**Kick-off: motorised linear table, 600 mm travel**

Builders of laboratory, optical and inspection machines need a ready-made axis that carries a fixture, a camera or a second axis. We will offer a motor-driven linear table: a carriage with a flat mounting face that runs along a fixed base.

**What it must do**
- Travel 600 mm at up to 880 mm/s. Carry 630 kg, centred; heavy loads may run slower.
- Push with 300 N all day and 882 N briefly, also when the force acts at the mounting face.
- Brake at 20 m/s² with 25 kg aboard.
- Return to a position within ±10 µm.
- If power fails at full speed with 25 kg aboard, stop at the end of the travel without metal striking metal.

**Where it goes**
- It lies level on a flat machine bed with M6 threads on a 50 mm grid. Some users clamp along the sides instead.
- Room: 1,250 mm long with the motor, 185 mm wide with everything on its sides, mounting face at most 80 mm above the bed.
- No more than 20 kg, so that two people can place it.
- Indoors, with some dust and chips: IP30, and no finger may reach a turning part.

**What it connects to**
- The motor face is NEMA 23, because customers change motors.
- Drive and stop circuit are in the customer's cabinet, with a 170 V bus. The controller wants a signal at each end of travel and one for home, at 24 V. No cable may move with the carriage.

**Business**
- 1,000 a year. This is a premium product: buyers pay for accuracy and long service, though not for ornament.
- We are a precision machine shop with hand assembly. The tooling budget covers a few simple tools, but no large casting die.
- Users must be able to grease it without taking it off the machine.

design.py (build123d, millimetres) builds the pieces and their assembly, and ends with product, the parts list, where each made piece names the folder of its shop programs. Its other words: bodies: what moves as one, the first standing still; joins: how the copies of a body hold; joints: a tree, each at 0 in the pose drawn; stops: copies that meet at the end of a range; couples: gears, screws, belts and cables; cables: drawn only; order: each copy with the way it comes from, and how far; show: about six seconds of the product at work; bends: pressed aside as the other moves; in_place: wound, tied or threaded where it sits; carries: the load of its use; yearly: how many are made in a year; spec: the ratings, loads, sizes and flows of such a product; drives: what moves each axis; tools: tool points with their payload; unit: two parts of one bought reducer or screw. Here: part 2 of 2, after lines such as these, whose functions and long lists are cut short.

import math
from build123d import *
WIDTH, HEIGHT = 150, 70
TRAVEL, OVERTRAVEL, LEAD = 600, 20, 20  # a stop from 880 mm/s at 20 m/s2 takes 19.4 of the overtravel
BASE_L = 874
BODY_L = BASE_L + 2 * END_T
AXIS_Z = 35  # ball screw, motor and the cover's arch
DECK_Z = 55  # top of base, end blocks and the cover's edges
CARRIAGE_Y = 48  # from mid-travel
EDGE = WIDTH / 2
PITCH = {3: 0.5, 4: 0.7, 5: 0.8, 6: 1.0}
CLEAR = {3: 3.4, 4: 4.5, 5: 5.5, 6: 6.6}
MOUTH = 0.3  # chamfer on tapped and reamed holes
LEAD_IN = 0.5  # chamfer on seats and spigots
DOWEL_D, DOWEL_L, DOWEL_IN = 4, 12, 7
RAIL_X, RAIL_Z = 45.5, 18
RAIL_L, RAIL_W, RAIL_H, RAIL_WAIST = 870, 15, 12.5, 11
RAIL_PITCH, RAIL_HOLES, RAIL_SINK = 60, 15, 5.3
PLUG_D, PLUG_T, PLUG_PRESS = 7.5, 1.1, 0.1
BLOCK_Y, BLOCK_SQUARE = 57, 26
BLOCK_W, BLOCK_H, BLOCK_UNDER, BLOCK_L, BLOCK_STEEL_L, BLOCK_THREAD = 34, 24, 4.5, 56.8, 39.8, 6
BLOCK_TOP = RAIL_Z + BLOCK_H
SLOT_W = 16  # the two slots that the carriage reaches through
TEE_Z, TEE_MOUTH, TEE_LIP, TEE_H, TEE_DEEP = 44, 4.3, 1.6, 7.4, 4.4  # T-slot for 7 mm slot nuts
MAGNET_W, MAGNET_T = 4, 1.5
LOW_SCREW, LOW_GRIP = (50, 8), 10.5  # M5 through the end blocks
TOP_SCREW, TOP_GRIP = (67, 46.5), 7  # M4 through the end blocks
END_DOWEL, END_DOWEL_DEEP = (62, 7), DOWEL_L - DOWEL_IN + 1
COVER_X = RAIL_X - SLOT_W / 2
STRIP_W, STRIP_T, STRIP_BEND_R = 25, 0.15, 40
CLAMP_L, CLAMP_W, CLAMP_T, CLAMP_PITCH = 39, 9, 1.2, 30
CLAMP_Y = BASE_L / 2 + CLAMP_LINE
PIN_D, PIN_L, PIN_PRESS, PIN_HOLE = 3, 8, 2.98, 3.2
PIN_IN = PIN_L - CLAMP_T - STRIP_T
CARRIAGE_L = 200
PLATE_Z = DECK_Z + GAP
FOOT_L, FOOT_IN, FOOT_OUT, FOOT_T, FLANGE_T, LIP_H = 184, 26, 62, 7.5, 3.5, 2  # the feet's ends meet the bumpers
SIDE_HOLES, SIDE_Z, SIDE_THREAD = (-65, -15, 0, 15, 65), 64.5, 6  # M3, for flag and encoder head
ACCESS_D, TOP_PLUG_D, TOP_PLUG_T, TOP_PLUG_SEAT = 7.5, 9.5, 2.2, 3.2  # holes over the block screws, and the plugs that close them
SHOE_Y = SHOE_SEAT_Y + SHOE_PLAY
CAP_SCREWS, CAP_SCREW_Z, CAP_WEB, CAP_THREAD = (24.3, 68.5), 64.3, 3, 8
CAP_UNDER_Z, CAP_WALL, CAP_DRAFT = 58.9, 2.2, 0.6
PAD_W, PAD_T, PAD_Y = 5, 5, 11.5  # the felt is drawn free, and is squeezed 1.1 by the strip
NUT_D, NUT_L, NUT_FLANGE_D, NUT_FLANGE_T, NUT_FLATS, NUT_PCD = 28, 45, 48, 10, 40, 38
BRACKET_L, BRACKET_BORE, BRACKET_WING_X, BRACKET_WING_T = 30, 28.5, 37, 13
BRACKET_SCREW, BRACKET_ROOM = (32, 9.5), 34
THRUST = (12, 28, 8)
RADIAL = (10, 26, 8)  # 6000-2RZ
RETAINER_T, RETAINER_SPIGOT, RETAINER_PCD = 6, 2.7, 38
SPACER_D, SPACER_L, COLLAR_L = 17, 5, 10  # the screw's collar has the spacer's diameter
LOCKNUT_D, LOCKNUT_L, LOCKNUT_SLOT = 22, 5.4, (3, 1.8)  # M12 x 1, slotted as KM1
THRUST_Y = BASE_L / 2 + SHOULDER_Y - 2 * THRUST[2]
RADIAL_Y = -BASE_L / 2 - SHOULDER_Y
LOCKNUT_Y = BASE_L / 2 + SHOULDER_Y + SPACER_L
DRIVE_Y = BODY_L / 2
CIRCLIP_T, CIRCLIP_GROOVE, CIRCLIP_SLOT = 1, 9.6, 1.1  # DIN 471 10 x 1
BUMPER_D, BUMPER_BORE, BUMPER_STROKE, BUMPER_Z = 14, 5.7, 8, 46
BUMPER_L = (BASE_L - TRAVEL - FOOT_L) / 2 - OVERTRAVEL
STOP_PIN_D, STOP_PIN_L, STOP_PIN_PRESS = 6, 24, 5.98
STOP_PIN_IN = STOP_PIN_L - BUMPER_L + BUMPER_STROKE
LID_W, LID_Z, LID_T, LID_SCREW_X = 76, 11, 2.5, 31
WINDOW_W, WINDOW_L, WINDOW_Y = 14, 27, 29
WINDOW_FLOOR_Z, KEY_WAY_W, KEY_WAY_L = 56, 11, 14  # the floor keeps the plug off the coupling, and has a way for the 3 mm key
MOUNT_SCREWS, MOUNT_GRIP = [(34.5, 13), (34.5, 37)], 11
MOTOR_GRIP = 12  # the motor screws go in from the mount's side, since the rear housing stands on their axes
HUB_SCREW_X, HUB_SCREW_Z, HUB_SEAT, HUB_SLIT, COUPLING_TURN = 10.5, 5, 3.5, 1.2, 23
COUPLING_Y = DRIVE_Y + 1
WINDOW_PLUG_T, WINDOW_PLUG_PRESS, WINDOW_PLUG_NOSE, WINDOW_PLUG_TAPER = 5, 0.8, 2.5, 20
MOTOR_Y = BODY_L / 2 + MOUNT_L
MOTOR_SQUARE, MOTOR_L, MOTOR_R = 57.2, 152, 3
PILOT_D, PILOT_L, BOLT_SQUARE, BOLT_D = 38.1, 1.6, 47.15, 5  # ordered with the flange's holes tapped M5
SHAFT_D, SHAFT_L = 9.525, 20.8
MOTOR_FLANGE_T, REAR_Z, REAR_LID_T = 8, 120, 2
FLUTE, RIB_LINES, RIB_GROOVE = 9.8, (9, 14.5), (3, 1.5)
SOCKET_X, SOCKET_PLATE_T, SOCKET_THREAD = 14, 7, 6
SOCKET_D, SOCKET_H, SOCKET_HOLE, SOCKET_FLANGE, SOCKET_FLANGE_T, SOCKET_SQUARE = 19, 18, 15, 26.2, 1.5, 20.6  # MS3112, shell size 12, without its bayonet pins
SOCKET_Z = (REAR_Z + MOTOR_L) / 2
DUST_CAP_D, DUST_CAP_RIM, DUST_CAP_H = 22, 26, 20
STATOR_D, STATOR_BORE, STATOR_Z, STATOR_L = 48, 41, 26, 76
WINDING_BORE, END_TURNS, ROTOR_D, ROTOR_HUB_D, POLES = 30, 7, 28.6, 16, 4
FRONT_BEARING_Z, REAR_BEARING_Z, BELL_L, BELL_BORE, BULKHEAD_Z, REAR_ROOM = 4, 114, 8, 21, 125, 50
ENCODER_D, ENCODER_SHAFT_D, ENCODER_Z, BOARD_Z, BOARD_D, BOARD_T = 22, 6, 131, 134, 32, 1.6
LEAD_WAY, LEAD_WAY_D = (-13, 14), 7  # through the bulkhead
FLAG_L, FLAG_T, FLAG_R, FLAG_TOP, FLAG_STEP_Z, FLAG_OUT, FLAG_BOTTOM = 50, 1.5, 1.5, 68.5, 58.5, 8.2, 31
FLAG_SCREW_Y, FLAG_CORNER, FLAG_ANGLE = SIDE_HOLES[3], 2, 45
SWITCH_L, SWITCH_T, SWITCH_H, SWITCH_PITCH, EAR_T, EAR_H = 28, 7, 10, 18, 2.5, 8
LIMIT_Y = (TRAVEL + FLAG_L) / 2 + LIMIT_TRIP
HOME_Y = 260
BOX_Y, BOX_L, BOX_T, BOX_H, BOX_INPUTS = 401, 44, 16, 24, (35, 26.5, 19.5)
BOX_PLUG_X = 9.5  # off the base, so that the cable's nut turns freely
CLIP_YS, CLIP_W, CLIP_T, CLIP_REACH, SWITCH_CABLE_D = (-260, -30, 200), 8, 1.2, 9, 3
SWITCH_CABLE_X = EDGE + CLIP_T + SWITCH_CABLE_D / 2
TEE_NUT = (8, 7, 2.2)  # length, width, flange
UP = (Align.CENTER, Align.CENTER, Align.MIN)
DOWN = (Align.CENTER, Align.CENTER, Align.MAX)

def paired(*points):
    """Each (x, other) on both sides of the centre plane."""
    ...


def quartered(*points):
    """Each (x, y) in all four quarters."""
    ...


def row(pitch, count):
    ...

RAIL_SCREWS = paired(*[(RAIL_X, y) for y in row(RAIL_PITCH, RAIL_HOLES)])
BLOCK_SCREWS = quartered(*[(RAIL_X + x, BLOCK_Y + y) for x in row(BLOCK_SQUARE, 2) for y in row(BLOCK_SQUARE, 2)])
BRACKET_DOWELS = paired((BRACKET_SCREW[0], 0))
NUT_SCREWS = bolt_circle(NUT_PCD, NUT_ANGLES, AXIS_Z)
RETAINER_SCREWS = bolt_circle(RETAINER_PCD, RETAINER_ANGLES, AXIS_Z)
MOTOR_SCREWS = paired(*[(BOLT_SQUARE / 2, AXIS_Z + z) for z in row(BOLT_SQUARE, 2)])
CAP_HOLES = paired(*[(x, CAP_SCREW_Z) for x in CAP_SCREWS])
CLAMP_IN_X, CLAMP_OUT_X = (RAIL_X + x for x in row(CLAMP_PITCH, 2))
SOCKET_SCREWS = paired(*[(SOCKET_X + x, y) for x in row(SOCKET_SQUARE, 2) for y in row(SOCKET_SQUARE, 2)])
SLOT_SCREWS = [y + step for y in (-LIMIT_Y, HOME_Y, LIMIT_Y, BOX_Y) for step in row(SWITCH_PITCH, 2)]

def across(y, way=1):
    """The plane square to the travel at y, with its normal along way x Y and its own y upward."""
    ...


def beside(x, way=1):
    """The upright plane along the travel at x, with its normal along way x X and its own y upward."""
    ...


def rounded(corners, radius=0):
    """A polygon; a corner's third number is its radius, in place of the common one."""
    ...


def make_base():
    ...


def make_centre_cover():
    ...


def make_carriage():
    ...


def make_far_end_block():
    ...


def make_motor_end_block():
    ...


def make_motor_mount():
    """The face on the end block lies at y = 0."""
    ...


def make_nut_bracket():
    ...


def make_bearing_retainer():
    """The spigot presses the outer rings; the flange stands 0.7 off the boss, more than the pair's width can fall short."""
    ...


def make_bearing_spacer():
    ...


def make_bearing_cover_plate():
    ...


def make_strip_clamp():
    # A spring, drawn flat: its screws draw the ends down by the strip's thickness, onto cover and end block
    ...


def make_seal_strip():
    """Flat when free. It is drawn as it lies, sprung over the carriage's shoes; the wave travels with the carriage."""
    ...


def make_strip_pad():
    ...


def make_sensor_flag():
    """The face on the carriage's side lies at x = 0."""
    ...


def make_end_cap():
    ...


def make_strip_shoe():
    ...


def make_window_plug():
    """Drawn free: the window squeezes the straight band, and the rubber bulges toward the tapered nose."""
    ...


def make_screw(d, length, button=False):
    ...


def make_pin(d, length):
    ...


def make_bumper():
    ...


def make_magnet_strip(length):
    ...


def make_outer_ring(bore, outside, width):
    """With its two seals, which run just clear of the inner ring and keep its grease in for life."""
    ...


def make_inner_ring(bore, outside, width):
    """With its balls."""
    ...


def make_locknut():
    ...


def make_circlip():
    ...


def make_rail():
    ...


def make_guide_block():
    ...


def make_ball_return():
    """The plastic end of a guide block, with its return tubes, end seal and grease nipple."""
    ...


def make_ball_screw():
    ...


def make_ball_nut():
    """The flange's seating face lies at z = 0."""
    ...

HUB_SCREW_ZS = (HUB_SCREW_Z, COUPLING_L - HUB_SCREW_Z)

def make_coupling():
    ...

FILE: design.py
# ---- Bought: the servo motor, along z from its face; y is up
def make_motor_flange():
    with BuildPart() as flange:
        with BuildSketch():
            RectangleRounded(MOTOR_SQUARE, MOTOR_SQUARE, MOTOR_R)
            with GridLocations(BOLT_SQUARE, BOLT_SQUARE, 2, 2):
                Circle(BOLT_D / 2, mode=Mode.SUBTRACT)
        extrude(amount=MOTOR_FLANGE_T)
        Cylinder(PILOT_D / 2, PILOT_L, align=DOWN)
        chamfer(flange.edges().group_by(Axis.Z)[0], MOUTH)
        Cylinder(STATOR_D / 2, MOTOR_FLANGE_T + BELL_L, align=UP)
        with Locations((0, 0, FRONT_BEARING_Z)):
            Cylinder(RADIAL[1] / 2, MOTOR_L, align=UP, mode=Mode.SUBTRACT)
        Hole(BELL_BORE / 2)
    return flange.part


def make_motor_housing():
    with BuildPart() as housing:
        with BuildSketch(Plane.XY.offset(MOTOR_FLANGE_T)) as section:
            Rectangle(MOTOR_SQUARE, MOTOR_SQUARE)
            with GridLocations(MOTOR_SQUARE, MOTOR_SQUARE, 2, 2):
                RectangleRounded(2 * FLUTE, 2 * FLUTE, 4.5, mode=Mode.SUBTRACT)  # flutes for the flange screws
            fillet([v for v in section.vertices() if max(abs(v.X), abs(v.Y)) > MOTOR_SQUARE / 2 - 1e-6], 1)
            with PolarLocations(MOTOR_SQUARE / 2, 4), Locations(*[(0, side * y) for y in RIB_LINES for side in (-1, 1)]):
                RectangleRounded(2 * RIB_GROOVE[1], RIB_GROOVE[0], 1, mode=Mode.SUBTRACT)
            Circle(STATOR_D / 2, mode=Mode.SUBTRACT)
        extrude(amount=REAR_Z - MOTOR_FLANGE_T)
    return housing.part


def make_motor_stator():
    with BuildPart() as stator:
        with Locations((0, 0, STATOR_Z)):
            Cylinder(STATOR_D / 2, STATOR_L, align=UP)
            Hole(STATOR_BORE / 2)
    return stator.part


def make_motor_winding():
    """Slotless: a potted tube of copper inside the back iron, with the thermostat on its rear end turns."""
    front, rear, bore, turns = STATOR_Z, STATOR_Z + STATOR_L, WINDING_BORE / 2, STATOR_D / 2 - 1.5
    with BuildPart() as winding:
        with BuildSketch(Plane.XZ):
            add(rounded([(bore, front - END_TURNS, 2), (turns, front - END_TURNS, 2), (turns, front), (STATOR_BORE / 2, front),
                         (STATOR_BORE / 2, rear), (turns, rear), (turns, rear + END_TURNS, 2), (bore, rear + END_TURNS, 2)]))
        revolve(axis=Axis.Z)
        with Locations((0, (bore + turns) / 2, rear + END_TURNS)):
            Box(8, 2.4, 2, align=UP)
    return winding.part


def make_motor_shaft():
    front, j, hub = FRONT_BEARING_Z + RADIAL[2], RADIAL[0] / 2, ROTOR_HUB_D / 2
    with BuildPart() as shaft:
        with BuildSketch(Plane.XZ):
            Polygon((0, -SHAFT_L), (SHAFT_D / 2 - LEAD_IN, -SHAFT_L), (SHAFT_D / 2, LEAD_IN - SHAFT_L), (SHAFT_D / 2, 0), (j, 0), (j, front), (j + 2, front), (j + 2, STATOR_Z),
                    (hub, STATOR_Z), (hub, STATOR_Z + STATOR_L), (j + 2, STATOR_Z + STATOR_L), (j + 2, REAR_BEARING_Z), (j, REAR_BEARING_Z), (j, BULKHEAD_Z),
                    (ENCODER_SHAFT_D / 2, BULKHEAD_Z), (ENCODER_SHAFT_D / 2, ENCODER_Z + 1), (0, ENCODER_Z + 1), align=None)
        revolve(axis=Axis.Z)
    return shaft.part


def make_motor_rotor():
    with BuildPart() as rotor:
        with BuildSketch(Plane.XY.offset(STATOR_Z)):
            Circle(ROTOR_D / 2)
            Circle(ROTOR_HUB_D / 2, mode=Mode.SUBTRACT)
            with PolarLocations(ROTOR_D / 2, POLES):
                Rectangle(6, 1.5, mode=Mode.SUBTRACT)  # between the magnets
        extrude(amount=STATOR_L)
    return rotor.part


def make_motor_rear_housing():
    with BuildPart() as rear:
        with BuildSketch(Plane.XY.offset(REAR_Z)):
            RectangleRounded(MOTOR_SQUARE, MOTOR_SQUARE, MOTOR_R / 2)
        extrude(amount=MOTOR_L - REAR_LID_T - REAR_Z)
        with Locations((0, 0, REAR_Z)):
            Cylinder(STATOR_D / 2, BELL_L, align=DOWN)
        with BuildSketch(Plane.XY.offset(BULKHEAD_Z)):
            RectangleRounded(REAR_ROOM, REAR_ROOM, 6)
        extrude(amount=MOTOR_L, mode=Mode.SUBTRACT)
        Cylinder(RADIAL[1] / 2, REAR_BEARING_Z + RADIAL[2], align=UP, mode=Mode.SUBTRACT)
        with Locations((0, 0, BULKHEAD_Z)):
            Hole(BELL_BORE / 2)
            with Locations(LEAD_WAY):
                Hole(LEAD_WAY_D / 2)
        with Locations(*[Location((x, REAR_ROOM / 2 - 6, SOCKET_Z), (-90, 0, 0)) for x in (-SOCKET_X, SOCKET_X)]):
            Cylinder(SOCKET_HOLE / 2, MOTOR_SQUARE, align=UP, mode=Mode.SUBTRACT)
    return rear.part


def make_motor_rear_cover():
    with BuildPart() as cover:
        with BuildSketch(Plane.XY.offset(MOTOR_L - REAR_LID_T)):
            RectangleRounded(MOTOR_SQUARE, MOTOR_SQUARE, MOTOR_R / 2)
        extrude(amount=REAR_LID_T)
        chamfer(cover.edges().group_by(Axis.Z)[-1], LEAD_IN)
        with Locations((0, 0, MOTOR_L)), GridLocations(REAR_ROOM, REAR_ROOM, 2, 2):  # heads of the tie screws
            Cone(2.6, 1.6, 1.3, align=UP)
            with Locations((0, 0, 0.3)):
                Cylinder(1, 1, align=UP, mode=Mode.SUBTRACT)
    return cover.part


def make_motor_socket_plate():
    """On top of the rear housing; here z is up."""
    with BuildPart() as plate:
        with BuildSketch():
            RectangleRounded(MOTOR_SQUARE, MOTOR_L - REAR_Z, MOTOR_R / 2)
            with GridLocations(2 * SOCKET_X, 0, 2, 1):
                Circle(SOCKET_HOLE / 2, mode=Mode.SUBTRACT)
        extrude(amount=SOCKET_PLATE_T)
        chamfer(plate.faces().sort_by(Axis.Z)[-1].outer_wire().edges(), 0.8)
        with Locations((0, 0, SOCKET_PLATE_T)), Locations(*SOCKET_SCREWS):
            Cylinder(2.5 / 2, SOCKET_THREAD, align=DOWN, mode=Mode.SUBTRACT)
    return plate.part


def make_motor_socket(*rings):
    """Bayonet receptacle, shell size 12, with a square flange and a keyed shell; each ring of contacts is (radius, count)."""
    with BuildPart() as socket:
        with BuildSketch():
            RectangleRounded(SOCKET_FLANGE, SOCKET_FLANGE, 2.5)
            with GridLocations(SOCKET_SQUARE, SOCKET_SQUARE, 2, 2):
                Circle(1.5, mode=Mode.SUBTRACT)
        extrude(amount=SOCKET_FLANGE_T)
        Cylinder(SOCKET_D / 2, SOCKET_H, align=UP)
        Cylinder(SOCKET_HOLE / 2, SOCKET_PLATE_T - 2, align=DOWN)
        with Locations((0, 0, SOCKET_H)):
            Cylinder(SOCKET_D / 2 - 1.5, 10, align=DOWN, mode=Mode.SUBTRACT)
            with Locations((0, SOCKET_D / 2 - 1.5)):
                Box(2, 1.4, 10, align=DOWN, mode=Mode.SUBTRACT)  # keyway
        for ring in rings:
            with Locations((0, 0, SOCKET_H - 10)), PolarLocations(*ring):
                Cylinder(0.5, 7, align=UP)
    return socket.part


def make_dust_cap():
    """Its open end lies at z = 0."""
    rim, wall, bore = DUST_CAP_RIM / 2, DUST_CAP_D / 2, (SOCKET_D - PLUG_PRESS) / 2
    with BuildPart() as cap:
        with BuildSketch(Plane.XZ):
            add(rounded([(bore, 0), (wall, 0), (wall + 0.5, DUST_CAP_H - 3), (rim, DUST_CAP_H - 2, 0.5), (rim, DUST_CAP_H, 0.8), (wall - 1, DUST_CAP_H),
                         (wall - 1.5, DUST_CAP_H - 2), (0, DUST_CAP_H - 2), (0, SOCKET_H - SOCKET_FLANGE_T), (bore, SOCKET_H - SOCKET_FLANGE_T)]))
        revolve(axis=Axis.Z)
    return cap.part


def make_encoder_disc():
    with BuildPart() as disc:
        with Locations((0, 0, ENCODER_Z)):
            Cylinder(5.5, ENCODER_Z - BULKHEAD_Z, align=DOWN)
            Cylinder(ENCODER_D / 2, 0.8, align=UP)
            Hole(ENCODER_SHAFT_D / 2)
    return disc.part


def make_encoder_board():
    """On two posts, with the optical reader for the count and Hall tracks, the line driver and the plug."""
    with BuildPart() as board:
        with Locations((0, 0, BOARD_Z)):
            Cylinder(BOARD_D / 2, BOARD_T, align=UP)
            with Locations(*paired((BOARD_D / 2 - 2.2, 0))):
                Cylinder(2, BOARD_Z - BULKHEAD_Z, align=DOWN)
            with Locations((0, -ENCODER_D / 2 + 2)):
                Box(7, 5, 1.4, align=DOWN)
        with Locations((0, 0, BOARD_Z + BOARD_T)):
            with Locations((0, 3)):
                Box(10, 4, 1.6, align=UP)
            with Locations((0, -8)):
                Box(12, 5, 6, align=UP)
    return board.part


# ---- Bought: switches and their fittings; the base's side lies at x = 0, the T-slot's middle at z = 0
def mounting_ear(length):
    with BuildPart() as ear:
        with BuildSketch(Plane.YZ):
            with Locations((0, -1)):
                RectangleRounded(length, EAR_H + 2, 1)
            with GridLocations(SWITCH_PITCH, 0, 2, 1):
                Circle(CLEAR[3] / 2, mode=Mode.SUBTRACT)
        extrude(amount=EAR_T)
    return ear.part


def make_proximity_switch():
    middle = -(EAR_H + SWITCH_H) / 2
    with BuildPart() as switch:
        add(mounting_ear(SWITCH_L))
        with BuildSketch(Plane.YZ):
            with Locations((0, middle)):
                RectangleRounded(SWITCH_L, SWITCH_H, 1)
        extrude(amount=SWITCH_T)
        with Locations(beside(SWITCH_T)), Locations((0, middle)):
            Cylinder(3.5, 0.2, align=DOWN, mode=Mode.SUBTRACT)  # sensing face
        with Locations(across(SWITCH_L / 2)), Locations((EDGE - SWITCH_CABLE_X, middle)):
            Cylinder(2.2, 3, align=UP)  # cable sleeve
    return switch.part


def make_junction_box():
    middle = -EAR_H / 2 - 2 - BOX_H / 2
    with BuildPart() as box:
        with BuildSketch(Plane.YZ):
            with Locations((0, middle)):
                RectangleRounded(BOX_L, BOX_H, 1.5)
        extrude(amount=BOX_T)
        chamfer(box.edges().group_by(Axis.X)[-1], 0.8)
        with Locations((0, 0, -0.01)):
            add(mounting_ear(SWITCH_L))
        with Locations(across(-BOX_L / 2, -1)), Locations(*[(SWITCH_CABLE_X - EDGE, z - TEE_Z) for z in BOX_INPUTS]):
            Cylinder(2.4, 3, align=UP)  # cable sleeves
        with Locations(across(BOX_L / 2)), Locations((-BOX_PLUG_X, middle)):  # M12 plug, A-coded, five pins
            Cylinder(6, 12, align=UP)
            with Locations((0, 0, 3)):
                Cylinder(4.3, 9, align=UP, mode=Mode.SUBTRACT)
                with Locations((0, 4.3)):
                    Box(1.4, 1.6, 8, align=UP)
                Cylinder(0.5, 7, align=UP)
                with PolarLocations(2.5, 4, 45):
                    Cylinder(0.5, 7, align=UP)
    return box.part


def make_cable_clip():
    loop = (SWITCH_CABLE_X - EDGE, -CLIP_REACH)
    with BuildPart() as clip:
        with BuildSketch(Plane.XZ):
            with Locations(loop):
                Circle(SWITCH_CABLE_D / 2 + CLIP_T)
            with Locations((0, -CLIP_REACH)):
                Rectangle(EAR_T, CLIP_REACH + EAR_H / 2, align=(Align.MIN, Align.MIN))
            with Locations(loop):
                Circle(SWITCH_CABLE_D / 2, mode=Mode.SUBTRACT)
        extrude(amount=CLIP_W / 2, both=True)
        with Locations(beside(EAR_T)):
            Hole(CLEAR[3] / 2)
    return clip.part


def make_slot_nut():
    """Along z, which points out of the slot; it bears on the lips at z = 0."""
    length, width, flange = TEE_NUT
    with BuildPart() as nut:
        Box(length, width, flange, align=DOWN)
        chamfer(nut.edges().filter_by(Axis.X).group_by(Axis.Z)[-1], 0.4)
        Box(length, TEE_MOUTH - 0.3, TEE_LIP - 0.2, align=UP)
        Hole(1.5)
    return nut.part


# ---- Places
def on_axis(y):
    """z along the screw toward the motor, y up."""
    return across(y).location * Pos(0, AXIS_Z)


def on_face(plane, points):
    return [plane.location * Pos(*point) for point in points]


def level(z, points):
    return on_face(Plane.XY.offset(z), points)


CARRIAGE = Pos(0, CARRIAGE_Y, 0)
ENDS = (Rot(0, 0, 0), Rot(0, 0, 180))  # the motor end, then the far end
BLOCKS = [CARRIAGE * place for place in level(RAIL_Z, quartered((RAIL_X, BLOCK_Y)))]
CAPS = [CARRIAGE * end * Pos(0, CARRIAGE_L / 2, 0) for end in ENDS]
PADS = [Pos(x, 0, CAP_UNDER_Z) * Rot(CAP_DRAFT, 0, 0) * Pos(0, PAD_Y, -PAD_T) for x in (-RAIL_X, RAIL_X)]
SHOES = [CARRIAGE * end * place for end in ENDS for place in level(PLATE_Z, paired((RAIL_X, SHOE_Y)))]
NUT_Y = CARRIAGE_Y - BRACKET_L / 2
THRUST_PAIR = [on_axis(THRUST_Y + k * THRUST[2]) for k in range(2)]
COUPLING = on_axis(COUPLING_Y) * Rot(0, 0, COUPLING_TURN)
MOTOR = on_axis(MOTOR_Y)
MOTOR_BEARINGS = [MOTOR * Pos(0, 0, z) for z in (FRONT_BEARING_Z, REAR_BEARING_Z)]
SOCKET_PLATE_Z = AXIS_Z + MOTOR_SQUARE / 2
SOCKETS = level(SOCKET_PLATE_Z + SOCKET_PLATE_T, paired((SOCKET_X, MOTOR_Y + SOCKET_Z)))
SLOT_PLACES = [(y, TEE_Z) for y in (*SLOT_SCREWS, *CLIP_YS)]

if __name__ == "__main__":
    m25x6, m3x6, m3x10, m4x8, m4x12, m4x14, m5x20 = (make_screw(*size) for size in ((2.5, 6), (3, 6), (3, 10), (4, 8), (4, 12), (4, 14), (5, 20)))
    button_m3x6, button_m3x10, button_m4x10 = (make_screw(*size, button=True) for size in ((3, 6), (3, 10), (4, 10)))
    dowel, locator, stop_pin, bumper = make_pin(DOWEL_D, DOWEL_L), make_pin(PIN_D, PIN_L), make_pin(STOP_PIN_D, STOP_PIN_L), make_bumper()
    plug, top_plug = make_pin(PLUG_D + PLUG_PRESS, PLUG_T), make_pin(TOP_PLUG_D + PLUG_PRESS, TOP_PLUG_T)
    rail, guide_block, ball_return = make_rail(), make_guide_block(), make_ball_return()
    base_magnet, cover_magnet, strip, clamp = make_magnet_strip(BASE_L), make_magnet_strip(BODY_L), make_seal_strip(), make_strip_clamp()
    end_cap, pad, shoe = make_end_cap(), make_strip_pad(), make_strip_shoe()
    thrust_outer, thrust_inner, radial_outer, radial_inner = make_outer_ring(*THRUST), make_inner_ring(*THRUST), make_outer_ring(*RADIAL), make_inner_ring(*RADIAL)
    dust_cap, switch, clip, slot_nut = make_dust_cap(), make_proximity_switch(), make_cable_clip(), make_slot_nut()
    assembly = Compound(children=[
        Location() * make_base(),  # Base-1
        *[place * base_magnet for place in level(DECK_Z, paired((RAIL_X + (SLOT_W + MAGNET_W) / 2, 0)))],  # Base magnet strip
        *[end * place * dowel for end in ENDS for place in on_face(across(BASE_L / 2 - DOWEL_IN), paired(END_DOWEL))],  # End dowel
        *[place * rail for place in level(RAIL_Z, paired((RAIL_X, 0)))],  # Rail
        *[place * m4x14 for place in level(RAIL_Z + RAIL_H - RAIL_SINK, RAIL_SCREWS)],  # Rail screw
        *[place * plug for place in level(RAIL_Z + RAIL_H - PLUG_T, RAIL_SCREWS)],  # Rail plug
        *[place * guide_block for place in BLOCKS],  # Guide block
        *[place * end * ball_return for place in BLOCKS for end in ENDS],  # Ball return
        CARRIAGE * make_carriage(),  # Carriage-1
        *[CARRIAGE * place * m4x8 for place in level(BLOCK_TOP + FLANGE_T, BLOCK_SCREWS)],  # Block screw
        *[CARRIAGE * place * top_plug for place in level(HEIGHT - TOP_PLUG_SEAT, BLOCK_SCREWS)],  # Carriage plug
        *[place * shoe for place in SHOES],  # Strip shoe
        CARRIAGE * make_nut_bracket(),  # Nut bracket-1
        *[CARRIAGE * place * dowel for place in level(BLOCK_TOP + DOWEL_IN - DOWEL_L, BRACKET_DOWELS)],  # Bracket dowel
        *[CARRIAGE * place * Rot(180, 0, 0) * m5x20 for place in level(BLOCK_TOP - BRACKET_WING_T, quartered(BRACKET_SCREW))],  # Bracket screw
        on_axis(0) * make_ball_screw(),  # Ball screw-1
        on_axis(NUT_Y) * make_ball_nut(),  # Ball nut-1
        *[place * m5x20 for place in on_face(across(NUT_Y - NUT_FLANGE_T, -1), NUT_SCREWS)],  # Nut screw
        Pos(0, BASE_L / 2, 0) * make_motor_end_block(),  # Motor end block-1
        *[place * thrust_outer for place in THRUST_PAIR],  # Thrust bearing outer ring
        *[place * thrust_inner for place in THRUST_PAIR],  # Thrust bearing inner ring
        on_axis(THRUST_Y - RETAINER_SPIGOT - RETAINER_T) * make_bearing_retainer(),  # Bearing retainer-1
        *[place * m4x12 for place in on_face(across(THRUST_Y - RETAINER_SPIGOT - RETAINER_T, -1), RETAINER_SCREWS)],  # Retainer screw
        on_axis(LOCKNUT_Y - SPACER_L) * make_bearing_spacer(),  # Bearing spacer-1
        on_axis(LOCKNUT_Y) * make_locknut(),  # Locknut-1
        ENDS[1] * Pos(0, BASE_L / 2, 0) * make_far_end_block(),  # Far end block-1
        on_axis(RADIAL_Y - RADIAL[2]) * radial_outer,  # Far bearing outer ring-1
        on_axis(RADIAL_Y - RADIAL[2]) * radial_inner,  # Far bearing inner ring-1
        on_axis(RADIAL_Y - RADIAL[2] - CIRCLIP_T) * make_circlip(),  # Circlip-1
        *[end * place * m5x20 for end in ENDS for place in on_face(across(BASE_L / 2 + LOW_GRIP), paired(LOW_SCREW))],  # Lower end screw
        *[end * place * m4x14 for end in ENDS for place in on_face(across(BASE_L / 2 + TOP_GRIP), paired(TOP_SCREW))],  # Upper end screw
        *[end * place * stop_pin for end in ENDS for place in on_face(across(BASE_L / 2 + STOP_PIN_IN - STOP_PIN_L), paired((RAIL_X, BUMPER_Z)))],  # Stop pin
        *[end * place * bumper for end in ENDS for place in on_face(across(BASE_L / 2 - BUMPER_L), paired((RAIL_X, BUMPER_Z)))],  # Bumper
        *[end * place * locator for end in ENDS for place in level(DECK_Z - PIN_IN, paired((RAIL_X, CLAMP_Y)))],  # Strip locator pin
        across(-BODY_L / 2, -1).location * make_bearing_cover_plate(),  # Bearing cover plate-1
        *[place * button_m4x10 for place in on_face(across(-BODY_L / 2 - LID_T, -1), paired((LID_SCREW_X, AXIS_Z)))],  # Cover plate screw
        Location() * make_centre_cover(),  # Centre cover-1
        *[place * cover_magnet for place in level(DECK_Z, paired((COVER_X - MAGNET_W / 2, 0)))],  # Cover magnet strip
        *[place * strip for place in level(DECK_Z, paired((RAIL_X, 0)))],  # Seal strip
        *[end * place * clamp for end in ENDS for place in level(DECK_Z + STRIP_T, paired((RAIL_X, CLAMP_Y)))],  # Strip clamp
        *[place * button_m3x10 for place in level(DECK_Z + STRIP_T + CLAMP_T, quartered((CLAMP_IN_X, CLAMP_Y), (CLAMP_OUT_X, CLAMP_Y)))],  # Clamp screw
        *[place * end_cap for place in CAPS],  # End cap
        *[cap * place * pad for cap in CAPS for place in PADS],  # Strip pad
        *[cap * place * m3x10 for cap in CAPS for place in on_face(across(CAP_WEB), CAP_HOLES)],  # End cap screw
        COUPLING * make_coupling(),  # Coupling-1
        *[COUPLING * Location((HUB_SCREW_X, HUB_SEAT, z), (-90, 0, 0)) * m4x12 for z in HUB_SCREW_ZS],  # Coupling screw
        Pos(0, BODY_L / 2, 0) * make_motor_mount(),  # Motor mount-1
        *[place * m5x20 for place in on_face(across(BODY_L / 2 + MOUNT_GRIP), paired(*MOUNT_SCREWS))],  # Mount screw
        Pos(0, BODY_L / 2 + WINDOW_Y, WINDOW_FLOOR_Z + WINDOW_PLUG_T) * make_window_plug(),  # Window plug-1
        MOTOR * make_motor_flange(),  # Motor flange-1
        MOTOR * make_motor_housing(),  # Motor housing-1
        MOTOR * make_motor_stator(),  # Motor stator-1
        MOTOR * make_motor_winding(),  # Motor winding-1
        MOTOR * make_motor_shaft(),  # Motor shaft-1
        MOTOR * make_motor_rotor(),  # Motor rotor-1
        *[place * radial_outer for place in MOTOR_BEARINGS],  # Motor bearing outer ring
        *[place * radial_inner for place in MOTOR_BEARINGS],  # Motor bearing inner ring
        MOTOR * make_motor_rear_housing(),  # Motor rear housing-1
        MOTOR * make_motor_rear_cover(),  # Motor rear cover-1
        MOTOR * make_encoder_disc(),  # Encoder disc-1
        MOTOR * make_encoder_board(),  # Encoder board-1
        Pos(0, MOTOR_Y + SOCKET_Z, SOCKET_PLATE_Z) * make_motor_socket_plate(),  # Motor socket plate-1
        SOCKETS[0] * make_motor_socket((5.2, 10), (2.2, 4)),  # Feedback socket-1
        SOCKETS[1] * make_motor_socket((4.5, 8)),  # Power socket-1
        *[Pos(0, MOTOR_Y + SOCKET_Z, SOCKET_PLATE_Z) * place * m25x6 for place in level(SOCKET_PLATE_T + SOCKET_FLANGE_T, SOCKET_SCREWS)],  # Socket screw
        *[place * Pos(0, 0, SOCKET_FLANGE_T) * dust_cap for place in SOCKETS],  # Dust cap
        *[place * m5x20 for place in on_face(across(MOTOR_Y - MOTOR_GRIP, -1), MOTOR_SCREWS)],  # Motor screw
        CARRIAGE * Pos(EDGE, 0, 0) * make_sensor_flag(),  # Sensor flag-1
        *[CARRIAGE * place * button_m3x6 for place in on_face(beside(EDGE + FLAG_T), paired((FLAG_SCREW_Y, SIDE_Z)))],  # Flag screw
        *[Pos(EDGE, y, TEE_Z) * switch for y in (-LIMIT_Y, LIMIT_Y)],  # Limit switch
        Pos(EDGE, HOME_Y, TEE_Z) * switch,  # Home switch-1
        Pos(EDGE, BOX_Y, TEE_Z) * make_junction_box(),  # Junction box-1
        *[Pos(EDGE, y, TEE_Z) * clip for y in CLIP_YS],  # Cable clip
        *[place * slot_nut for place in on_face(beside(EDGE - TEE_LIP), SLOT_PLACES)],  # Slot nut
        *[place * m3x6 for place in on_face(beside(EDGE + EAR_T), SLOT_PLACES)],  # Slot screw
    ])


def copies(name, count, first=1):
    return [f"{name}-{k}" for k in range(first, first + count)]


def made(name, material, finish, **more):
    return {name: {"folder": name.lower().replace(" ", "_"), "material": material, "finish": finish, **more}}


def bought(name, sold_as, material, finish, grams, **more):
    return {name: {"bought": sold_as, "material": material, "finish": finish, "grams": grams, **more}}


def thread(d, pitch, start, end, male=False):
    return {"male": male, "d": d, "pitch": pitch, "from": start, "to": end}


def put(*names, way, travel, **more):
    return {"put": [copy for name in names for copy in ([name] if isinstance(name, str) else name)], "from": way, "travel": travel, **more}


ABOVE, BELOW, MOTOR_END, FAR_END, SIDE = [0, 0, 1], [0, 0, -1], [0, 1, 0], [0, -1, 0], [1, 0, 0]
CLEAR_ANODISED, BLACK_ANODISED, MOTOR_BLACK = "#d9d9d6 anodised aluminium", "#33323b anodised aluminium", "#26242b anodised aluminium"
SERVO = "brushless servo motor NEMA 23, 170 V 3 A, 1.28 N m, 3.8 N m peak, with 1000 line encoder, Hall tracks and thermostat"
BALL_SCREW = "ball screw and nut 16 x 20, ground, preloaded, DIN 69051 flange, journals j5, 7.4 kN"
GUIDE_BLOCK = "profile rail carriage 15, low, with seals, 7.8 kN"
THRUST_BEARING = "angular contact bearing 7001-2RZ, sealed and greased for life, 12 x 28 x 8, 5.4 kN, matched for a preloaded pair"
FAR_BEARING = "deep groove ball bearing 6000-2RZ, sealed and greased for life, 10 x 26 x 8, 4.75 kN"
MOTOR_FIXED = ["Motor flange-1", "Motor housing-1", "Motor stator-1", "Motor winding-1", *copies("Motor bearing outer ring", 2), "Motor rear housing-1",
               "Motor rear cover-1", "Encoder board-1", "Motor socket plate-1"]
MOTOR_TURNING = ["Motor shaft-1", "Motor rotor-1", *copies("Motor bearing inner ring", 2), "Encoder disc-1"]
GUIDED = ["Carriage-1", *copies("Guide block", 4), *copies("Ball return", 8), *copies("Block screw", 16), *copies("Carriage plug", 16), "Nut bracket-1",
          *copies("Bracket dowel", 2), *copies("Bracket screw", 4)]
RAIL_PLUGS = copies("Rail plug", 2 * RAIL_HOLES)  # the first rail's and the second's in turn
COVERED_PLUGS = [plug for plug, (x, y) in zip(RAIL_PLUGS, RAIL_SCREWS) if x > 0 and abs(y - CARRIAGE_Y) < CARRIAGE_L / 2 + PLUG_D]
STROKE = [-TRAVEL / 2 - OVERTRAVEL - CARRIAGE_Y, TRAVEL / 2 + OVERTRAVEL - CARRIAGE_Y]


def in_motor(x, z, up):
    """A point in the motor, from its face and axis."""
    return [x, MOTOR_Y + z, AXIS_Z + up]


def motor_lead(x, up, z, colour):
    """From the rear end turns through the bulkhead, and up to a solder cup of the power socket."""
    x, up = x - LEAD_WAY[0], up + LEAD_WAY[1]
    return {"d": 1.4, "finish": f"{colour} plastic", "through": [
        ["frame", in_motor(x, STATOR_Z + STATOR_L + END_TURNS, up), MOTOR_END], ["frame", in_motor(x, BULKHEAD_Z + 1, up), MOTOR_END],
        ["frame", in_motor(x, SOCKET_Z + z, REAR_ROOM / 2), ABOVE], ["frame", in_motor(x, SOCKET_Z + z, MOTOR_SQUARE / 2 + 2), ABOVE]]}


def switch_cable(y, height, *way):
    """From a switch along the base's side, at the given (y, z) points, to its input of the junction box."""
    points = [(y + SWITCH_L / 2 + 3, TEE_Z - CLIP_REACH), *way, (BOX_Y - BOX_L / 2 - 3, height)]
    return {"d": SWITCH_CABLE_D, "finish": "black rubber", "through": [["frame", [SWITCH_CABLE_X, *point], MOTOR_END] for point in points]}


product = {
    "name": "Ball screw linear table, 150 wide, 600 travel, with servo motor",
    "yearly": 1000,

    "pieces": {
        **made("Base", "aluminium 6063-T6", CLEAR_ANODISED),
        **made("Centre cover", "aluminium 6063-T6", "#d2d2d7 anodised aluminium"),
        **made("Carriage", "aluminium 6061-T6", "#e0e0e0 anodised aluminium"),
        **made("Nut bracket", "free-cutting steel 11SMnPb30", "blackened steel"),
        **made("Motor end block", "aluminium 6061-T6", BLACK_ANODISED),
        **made("Far end block", "aluminium 6061-T6", BLACK_ANODISED),
        **made("Motor mount", "aluminium 6061-T6", BLACK_ANODISED),
        **made("Bearing cover plate", "aluminium 5052-H32", BLACK_ANODISED),
        **made("Bearing retainer", "free-cutting steel 11SMnPb30", "blackened steel"),
        **made("Bearing spacer", "free-cutting steel 11SMnPb30", "blackened steel"),
        **made("Seal strip", "stainless spring steel 301", "brushed stainless steel", flexible=True),
        **made("Strip clamp", "spring steel", "blackened steel"),
        **made("Sensor flag", "structural steel S355", "zinc steel"),
        **made("End cap", "PA6-GF30", "#34323c plastic"),
        **made("Strip pad", "felt", "grey felt"),
        **made("Strip shoe", "acetal (POM)", "black plastic"),
        **made("Window plug", "rubber NBR", "black rubber"),
        **bought("Rail", f"profile rail 15, low, {RAIL_L} long", "bearing steel", "ground steel", 1088),
        **bought("Guide block", GUIDE_BLOCK, "bearing steel", "ground steel", 135,
                 threads=[thread(4, 0.7, [x, y, BLOCK_H], [x, y, BLOCK_H - BLOCK_THREAD]) for x, y in quartered((BLOCK_SQUARE / 2, BLOCK_SQUARE / 2))]),
        **bought("Ball return", GUIDE_BLOCK, "acetal", "#2c6e49 plastic", 8),
        **bought("Rail plug", "rail hole plug for M4, 7.6 x 1.1", "acetal", "#2c6e49 plastic", 0.07),
        **bought("Carriage plug", "rail hole plug for M5, 9.6 x 2.2", "acetal", "#c4c4c6 plastic", 0.2),
        **bought("Ball screw", BALL_SCREW, "bearing steel", "bright steel", 1305, threads=[thread(THRUST[0], 1, [0, 0, DRIVE_Y], [0, 0, LOCKNUT_Y - 2], male=True)]),
        **bought("Ball nut", BALL_SCREW, "bearing steel", "grey steel", 210),
        **bought("Thrust bearing outer ring", THRUST_BEARING, "bearing steel", "ground steel", 11),
        **bought("Thrust bearing inner ring", THRUST_BEARING, "bearing steel", "ground steel", 10),
        **bought("Far bearing outer ring", FAR_BEARING, "bearing steel", "ground steel", 10),
        **bought("Far bearing inner ring", FAR_BEARING, "bearing steel", "ground steel", 9),
        **bought("Locknut", "slotted bearing locknut M12x1, 22 x 5.4, self-locking", "steel", "blackened steel", 9, threads=[thread(THRUST[0], 1, [0, 0, 0], [0, 0, LOCKNUT_L])]),
        **bought("Circlip", "shaft circlip DIN 471 10 x 1, groove 9.6 x 1.1", "spring steel", "blackened spring steel", 0.43),
        **bought("Coupling", "bellows coupling 32.5 x 41.5 with clamp hubs, bores 8 and 9.525, 4.5 N m", "aluminium, stainless steel", "aluminium", 58,
                 threads=[thread(4, 0.7, [HUB_SCREW_X, -HUB_SLIT / 2, z], [HUB_SCREW_X, -11, z]) for z in HUB_SCREW_ZS]),
        **bought("Motor flange", SERVO, "aluminium", MOTOR_BLACK, 90,
                 threads=[thread(BOLT_D, PITCH[BOLT_D], [x, y, 0], [x, y, MOTOR_FLANGE_T]) for x, y in quartered((BOLT_SQUARE / 2, BOLT_SQUARE / 2))]),
        **bought("Motor housing", SERVO, "aluminium", MOTOR_BLACK, 320),
        **bought("Motor stator", SERVO, "laminated silicon steel", "steel", 280),
        **bought("Motor winding", SERVO, "copper, potted", "copper", 350),
        **bought("Motor shaft", SERVO, "steel", "bright steel", 180),
        **bought("Motor rotor", SERVO, "steel with neodymium magnets", "nickel", 245),
        **bought("Motor bearing outer ring", SERVO, "bearing steel", "ground steel", 10),
        **bought("Motor bearing inner ring", SERVO, "bearing steel", "ground steel", 9),
        **bought("Motor rear housing", SERVO, "aluminium", MOTOR_BLACK, 115),
        **bought("Motor rear cover", SERVO, "aluminium", MOTOR_BLACK, 18),
        **bought("Encoder disc", SERVO, "glass on an aluminium hub", "aluminium", 2),
        **bought("Encoder board", SERVO, "glass-epoxy board", "green", 5),
        **bought("Motor socket plate", SERVO, "aluminium", MOTOR_BLACK, 28,
                 threads=[thread(2.5, 0.45, [x, y, SOCKET_PLATE_T], [x, y, SOCKET_PLATE_T - SOCKET_THREAD]) for x, y in SOCKET_SCREWS]),
        **bought("Power socket", "bayonet panel socket MS3112, shell size 12, 8 contacts with earth, 600 V 7.5 A", "aluminium, gilded contacts", "#4b4a30 paint", 14),
        **bought("Feedback socket", "bayonet panel socket MS3112, shell size 12, 14 contacts, 600 V 7.5 A", "aluminium, gilded contacts", "#4b4a30 paint", 14),
        **bought("Dust cap", "dust cap for a shell size 12 receptacle", "LDPE", "#eeea5a plastic", 3),
        **bought("Base magnet strip", f"self-adhesive magnetic strip 4 x 1.5, {BASE_L} long", "bonded ferrite", "#3a3532 plastic", 19),
        **bought("Cover magnet strip", f"self-adhesive magnetic strip 4 x 1.5, {BODY_L} long", "bonded ferrite", "#3a3532 plastic", 20),
        **bought("Bumper", f"polyurethane rubber bumper {BUMPER_D} x {BUMPER_L:.0f}, bore {BUMPER_BORE}, 95 Shore A, 250 N/mm", "rubber", "#c8862c rubber", 3.7),
        **bought("Stop pin", "hardened dowel pin 6 m6 x 24, steel, ISO 8734", "hardened steel, 60 HRC", "ground steel", 5.3),
        **bought("End dowel", "hardened dowel pin 4 m6 x 12, steel, ISO 8734", "hardened steel, 60 HRC", "ground steel", 1.18),
        **bought("Bracket dowel", "hardened dowel pin 4 m6 x 12, steel, ISO 8734", "hardened steel, 60 HRC", "ground steel", 1.18),
        **bought("Strip locator pin", "hardened dowel pin 3 m6 x 8, steel, ISO 8734", "hardened steel, 60 HRC", "ground steel", 0.44),
        **bought("Limit switch", "inductive proximity switch, normally closed, 5 to 30 V 20 mA, 2.5 mm range", "PBT", "black plastic", 15),
        **bought("Home switch", "inductive proximity switch, normally open, 5 to 30 V 20 mA, 2.5 mm range", "PBT", "black plastic", 15),
        **bought("Junction box", "sensor junction box, three inputs, M12 5-pin plug, 30 V 4 A", "PBT", "black plastic", 28),
        **bought("Cable clip", "nylon cable clip 3 mm, 8 wide, M3", "PA6", "black plastic", 0.4),
        **bought("Slot nut", "T-slot nut M3, 7 wide, for a 4.3 slot", "steel", "zinc steel", 1.1, threads=[thread(3, 0.5, [0, 0, TEE_LIP - 0.2], [0, 0, -TEE_NUT[2]])]),
        **{name: {"bought": size, "finish": "blackened steel"} for size, names in {
            "ISO4762 M2.5x6": ["Socket screw"], "ISO4762 M3x6": ["Slot screw"], "ISO4762 M3x10": ["End cap screw"], "ISO4762 M4x8": ["Block screw"], "ISO4762 M4x12": ["Retainer screw", "Coupling screw"],
            "ISO4762 M4x14": ["Rail screw", "Upper end screw"], "ISO4762 M5x20": ["Bracket screw", "Nut screw", "Lower end screw", "Mount screw", "Motor screw"],
            "ISO7380 M3x6": ["Flag screw"], "ISO7380 M3x10": ["Clamp screw"], "ISO7380 M4x10": ["Cover plate screw"]}.items() for name in names},
    },
    "bodies": {
        "frame": ["Base-1"],
        "carriage": [*GUIDED, "Ball nut-1", *copies("Nut screw", len(NUT_SCREWS)), *copies("Strip shoe", 4), *copies("End cap", 2), *copies("Strip pad", 4),
                     *copies("End cap screw", 8), "Sensor flag-1", *copies("Flag screw", 2)],
        "screw": ["Ball screw-1", *copies("Thrust bearing inner ring", 2), "Bearing spacer-1", "Locknut-1", "Far bearing inner ring-1", "Circlip-1", "Coupling-1",
                  *copies("Coupling screw", 2), *MOTOR_TURNING],
    },
    "joins": [
        *[[magnet, "Base-1", "glue"] for magnet in copies("Base magnet strip", 2)],
        *[[magnet, "Centre cover-1", "glue"] for magnet in copies("Cover magnet strip", 2)],
        *[[pin, "Base-1", "press"] for pin in copies("End dowel", 4)],
        *[[pin, "Carriage-1", "press"] for pin in copies("Bracket dowel", 2) + copies("Carriage plug", 16)],
        *[[plug, f"Rail-{k % 2 + 1}", "press"] for k, plug in enumerate(RAIL_PLUGS)],
        *[[part, block, "press"] for first, block in ((1, "Motor end block-1"), (3, "Far end block-1")) for part in copies("Stop pin", 2, first) + copies("Strip locator pin", 2, first)],
        *[[bumper, pin, "press"] for bumper, pin in zip(copies("Bumper", 4), copies("Stop pin", 4))],
        *[[pad, f"End cap-{k // 2 + 1}", "glue"] for k, pad in enumerate(copies("Strip pad", 4))],
        ["Dust cap-1", "Feedback socket-1", "press"], ["Dust cap-2", "Power socket-1", "press"],
        *[[end, f"Guide block-{k // 2 + 1}", "press"] for k, end in enumerate(copies("Ball return", 8))],  # plugged in and screwed on by the blocks' maker
        *[[ring, "Ball screw-1", "press"] for ring in ("Far bearing inner ring-1", *copies("Thrust bearing inner ring", 2))], ["Circlip-1", "Ball screw-1", "snap"],
        ["Coupling-1", "Ball screw-1", "clamp"], ["Coupling-1", "Motor shaft-1", "clamp"],
        ["Window plug-1", "Motor mount-1", "press"],
    ],
    "joints": [
        {"name": "travel", "type": "slide", "on": "frame", "moves": "carriage", "at": [0, CARRIAGE_Y, BLOCK_TOP], "axis": MOTOR_END, "range": STROKE},
        {"name": "screw", "type": "hinge", "on": "frame", "moves": "screw", "at": [0, THRUST_Y, AXIS_Z], "axis": MOTOR_END},
    ],
    "stops": [{"joint": "travel", "at": STROKE[0], "between": ["Carriage-1", "Bumper-3"]}, {"joint": "travel", "at": STROKE[1], "between": ["Carriage-1", "Bumper-1"]}],
    # The motor turns the screw, and the screw drives the carriage; the drive is stated at the carriage
    "couples": [{"follows": "screw", "drive": "travel", "ratio": -360 / LEAD, "between": ["Ball screw-1", "Ball nut-1"], "unit": True}],
    "bends": [[strip, part] for strip in copies("Seal strip", 2) for part in (*copies("Strip shoe", 4), *copies("Strip pad", 4), "Carriage-1", *copies("End cap", 2))],
    # 1.28 N m through a 20 mm lead at 90% gives 360 N; the drive's 7.8 A limit gives a peak of 941 N (3.33 N m), of which full drag leaves 893 N
    # Past a limit switch the drive brakes with at least 882 N. With 11 kg of its own (carriage, screw and rotor) the table then stops from 880 mm/s short of the bumpers
    # with 30 kg aboard, and within their stroke with 90 kg (40 J); heavier loads run slower, 630 kg at 350 mm/s. The bumpers alone stop 30 kg from full speed.
    "drives": [{"joint": "travel", "by": ["Motor stator-1", "Motor rotor-1"], "rated": 360, "peak": 941, "speed": 880, "brake": False}],
    "tools": [{"on": "Carriage-1", "at": [0, CARRIAGE_Y, HEIGHT], "payload_kg": 630}],
    # Drive, supplies and stop circuit stand in their own cabinet. The stop button there makes a category 1 stop (IEC 60204-1): the drive brakes at its 7.8 A limit
    # (25 mm with 50 kg from 880 mm/s), then its safe torque off cuts the phases. Without power, a normally closed relay joins U, V and W through resistors
    # sized for the same current, and the motor brakes as a generator (about 50 mm with 50 kg). The table lies level, and needs no holding brake.
    # 170 V bus, 3 A lasting, 7.8 A at the drive's limit: servo drive > power socket (+x) > leads U, V, W > winding; earth lead > rear housing; thermostat pair > the drive's input.
    # Live parts lie only inside the earthed motor; its two cables take the dust caps' place. The table is bonded to the machine by its mounting screws.
    # 5 V, 0.2 A: servo drive > feedback socket (-x) > encoder cable > encoder board; A, B, index and three Hall lines return in the same cable.
    # 24 V, 60 mA: controller > M12 plug of the junction box > one three-core cable each to both limit switches and the home switch, and back to three inputs.
    "cables": [
        motor_lead(-1.8, 1, -3, "red"), motor_lead(0, 1.8, -3, "white"), motor_lead(1.8, 1, -3, "black"),
        motor_lead(-1.1, -1.4, 1, "yellow"), motor_lead(1.1, -1.4, 1, "yellow"),
        {"d": 1.4, "finish": "green plastic", "through": [["frame", in_motor(SOCKET_X + 4, SOCKET_Z + 2, MOTOR_SQUARE / 2 + 2), BELOW],
                                                          ["frame", in_motor(SOCKET_X + 4, SOCKET_Z + 2, 20), BELOW], ["frame", in_motor(SOCKET_X + 5, BULKHEAD_Z, 8), FAR_END]]},
        {"d": 3, "finish": "grey plastic", "through": [["frame", in_motor(-6, BOARD_Z + 5, -8), [-1, 0, 0]], ["frame", in_motor(-SOCKET_X - 3, BOARD_Z + 5, 4), ABOVE],
                                                       ["frame", in_motor(-SOCKET_X, SOCKET_Z + 2, MOTOR_SQUARE / 2 + 2), ABOVE]]},
        switch_cable(LIMIT_Y, BOX_INPUTS[0]),
        switch_cable(HOME_Y, BOX_INPUTS[1], (LIMIT_Y - SWITCH_L / 2, BOX_INPUTS[1])),
        switch_cable(-LIMIT_Y, BOX_INPUTS[2], *[(y + step, TEE_Z - CLIP_REACH) for y in CLIP_YS for step in row(CLIP_W, 2)], (HOME_Y - SWITCH_L / 2, BOX_INPUTS[2])),
    ],
    "order": [
        put("Base-1", way=ABOVE, travel=80),
        put(copies("End dowel", 2), way=MOTOR_END, travel=20), put(copies("End dowel", 2, 3), way=FAR_END, travel=20),
        put(copies("Base magnet strip", 2), way=ABOVE, travel=20),
        put(copies("Slot nut", len(SLOT_PLACES)), way=MOTOR_END, travel=BASE_L),
        put(copies("Limit switch", 2), "Home switch-1", "Junction box-1", copies("Cable clip", 3), way=SIDE, travel=30),
        put(copies("Slot screw", len(SLOT_PLACES)), way=SIDE, travel=30),
        put(copies("Rail", 2), way=ABOVE, travel=60),
        put(copies("Rail screw", 2 * RAIL_HOLES), way=ABOVE, travel=60),  # the first rail is tightened against its edge, the second only snug
        put(RAIL_PLUGS[::2], way=ABOVE, travel=40),
        {"group": "carriage", "steps": [  # all sixteen block screws are tightened here, on the bench, with the blocks against the carriage's edges
            put("Carriage-1", way=ABOVE, travel=40), put(copies("Bracket dowel", 2), way=BELOW, travel=20),
            put("Nut bracket-1", way=BELOW, travel=40), put(copies("Bracket screw", 4), way=BELOW, travel=40),
            put(copies("Guide block", 4), copies("Ball return", 8), way=BELOW, travel=40), put(copies("Block screw", 16), way=ABOVE, travel=50),
            put(copies("Carriage plug", 16), way=ABOVE, travel=20)]},
        put("@carriage", way=FAR_END, travel=620),
        # Run along, the carriage sets the second rail parallel; each of its screws is tightened from above through the open slot, just behind the carriage, and plugged
        put([plug for plug in RAIL_PLUGS[1::2] if plug not in COVERED_PLUGS], way=ABOVE, travel=40),
        put(COVERED_PLUGS, way=ABOVE, travel=40, aside={copy: [0, -TRAVEL / 2, 0] for copy in GUIDED}),
        put("Ball screw-1", "Ball nut-1", way=FAR_END, travel=900),
        put(copies("Nut screw", len(NUT_SCREWS)), way=FAR_END, travel=40),  # only snug, so that the bearings can centre the nut
        {"group": "thrust end", "steps": [
            put("Motor end block-1", way=ABOVE, travel=40), put(copies("Strip locator pin", 2), way=ABOVE, travel=20),
            put(copies("Stop pin", 2), way=FAR_END, travel=30), put(copies("Bumper", 2), way=FAR_END, travel=30),
            put("Thrust bearing outer ring-2", "Thrust bearing inner ring-2", way=FAR_END, travel=40),
            put("Thrust bearing outer ring-1", "Thrust bearing inner ring-1", way=FAR_END, travel=40),
            put("Bearing retainer-1", way=FAR_END, travel=30), put(copies("Retainer screw", 4), way=FAR_END, travel=30)]},
        put("@thrust end", way=MOTOR_END, travel=80),  # pushed home by a sleeve on the inner rings, with the screw's far end against a stop
        put(copies("Lower end screw", 2), copies("Upper end screw", 2), way=MOTOR_END, travel=40),  # only snug, so that the nut can centre the block
        put("Bearing spacer-1", way=MOTOR_END, travel=50), put("Locknut-1", way=MOTOR_END, travel=50),
        put("Far bearing outer ring-1", "Far bearing inner ring-1", way=FAR_END, travel=30), put("Circlip-1", way=FAR_END, travel=20),
        {"group": "far end", "steps": [
            put("Far end block-1", way=ABOVE, travel=40), put(copies("Strip locator pin", 2, 3), way=ABOVE, travel=20),
            put(copies("Stop pin", 2, 3), way=MOTOR_END, travel=30), put(copies("Bumper", 2, 3), way=MOTOR_END, travel=30)]},
        put("@far end", way=FAR_END, travel=50),
        put(copies("Lower end screw", 2, 3), copies("Upper end screw", 2, 3), way=FAR_END, travel=40),
        # With the carriage run to the far end, a straight driver 150 long tightens the nut screws through the far block's six holes
        # With the carriage then run to the motor end, the screw centres that block on its eased screws, and these are tightened from the block's outer face
        {"group": "cover", "steps": [put("Centre cover-1", way=ABOVE, travel=40), put(copies("Cover magnet strip", 2), way=ABOVE, travel=20)]},
        put("@cover", way=FAR_END, travel=BODY_L + 20),
        put("Bearing cover plate-1", way=FAR_END, travel=20), put(copies("Cover plate screw", 2), way=FAR_END, travel=30),
        put(copies("Strip shoe", 2), way=MOTOR_END, travel=40), put(copies("Strip shoe", 2, 3), way=FAR_END, travel=40),
        # Rails and screw are greased along their length through the two slots, now and in service, when the strips are unclamped at one end and lifted
        {"put": copies("Seal strip", 2), "in_place": "threaded"},
        put(copies("Strip clamp", 4), way=ABOVE, travel=20), put(copies("Clamp screw", 8), way=ABOVE, travel=30),
        *[step for k, way in ((1, MOTOR_END), (2, FAR_END)) for step in (
            {"group": f"cap {k}", "steps": [put(f"End cap-{k}", way=ABOVE, travel=20), put(copies("Strip pad", 2, 2 * k - 1), way=BELOW, travel=20)]},
            put(f"@cap {k}", way=ABOVE, travel=30), put(copies("End cap screw", 4, 4 * k - 3), way=way, travel=50))],
        {"group": "coupling", "steps": [put("Coupling-1", way=ABOVE, travel=40),
                                        put(copies("Coupling screw", 2), way=[math.sin(math.radians(COUPLING_TURN)), 0, math.cos(math.radians(COUPLING_TURN))], travel=30)]},
        put("@coupling", way=MOTOR_END, travel=40),  # the motor's hub is tightened last, through the mount's window
        {"group": "motor", "steps": [  # it comes from its maker with the sockets fitted and wired
            put(MOTOR_FIXED, MOTOR_TURNING, way=ABOVE, travel=80), put("Power socket-1", "Feedback socket-1", way=ABOVE, travel=20),
            put(copies("Socket screw", len(SOCKET_SCREWS)), way=ABOVE, travel=30),
            put("Motor mount-1", way=FAR_END, travel=40), put(copies("Motor screw", 4), way=FAR_END, travel=70)]},
        put("@motor", way=MOTOR_END, travel=70), put(copies("Mount screw", 4), way=MOTOR_END, travel=70),
        put("Window plug-1", way=ABOVE, travel=30),  # pushed down to the window's floor once the motor's hub is tight
        put(copies("Dust cap", 2), way=ABOVE, travel=30),
        put("Sensor flag-1", way=SIDE, travel=30), put(copies("Flag screw", 2), way=SIDE, travel=20),
    ],
    "show": [{"move": {"travel": TRAVEL / 2 - CARRIAGE_Y}, "seconds": 1.2}, {"move": {"travel": -TRAVEL / 2 - CARRIAGE_Y}, "seconds": 2.4},
             {"move": {"travel": -TRAVEL / 4 - CARRIAGE_Y / 2}, "seconds": 1.2}, {"move": {"travel": 0}, "seconds": 1.2}],
    # It stands by itself; for work it is bolted or toe-clamped to a flat machine bed
    "carries": [{"on": ["Carriage-1"], "newtons": 6178}],
    "spec": {
        "grams": 17000,
        "ip": 30,  # strips and cover close the body, and the plug closes the mount's window
        "mates": [["Motor mount-1", "NEMA 23"]],
        "loads": [{"on": "Carriage-1", "newtons": 882, "way": MOTOR_END, "at": [0, CARRIAGE_Y, HEIGHT]}],
    },
}
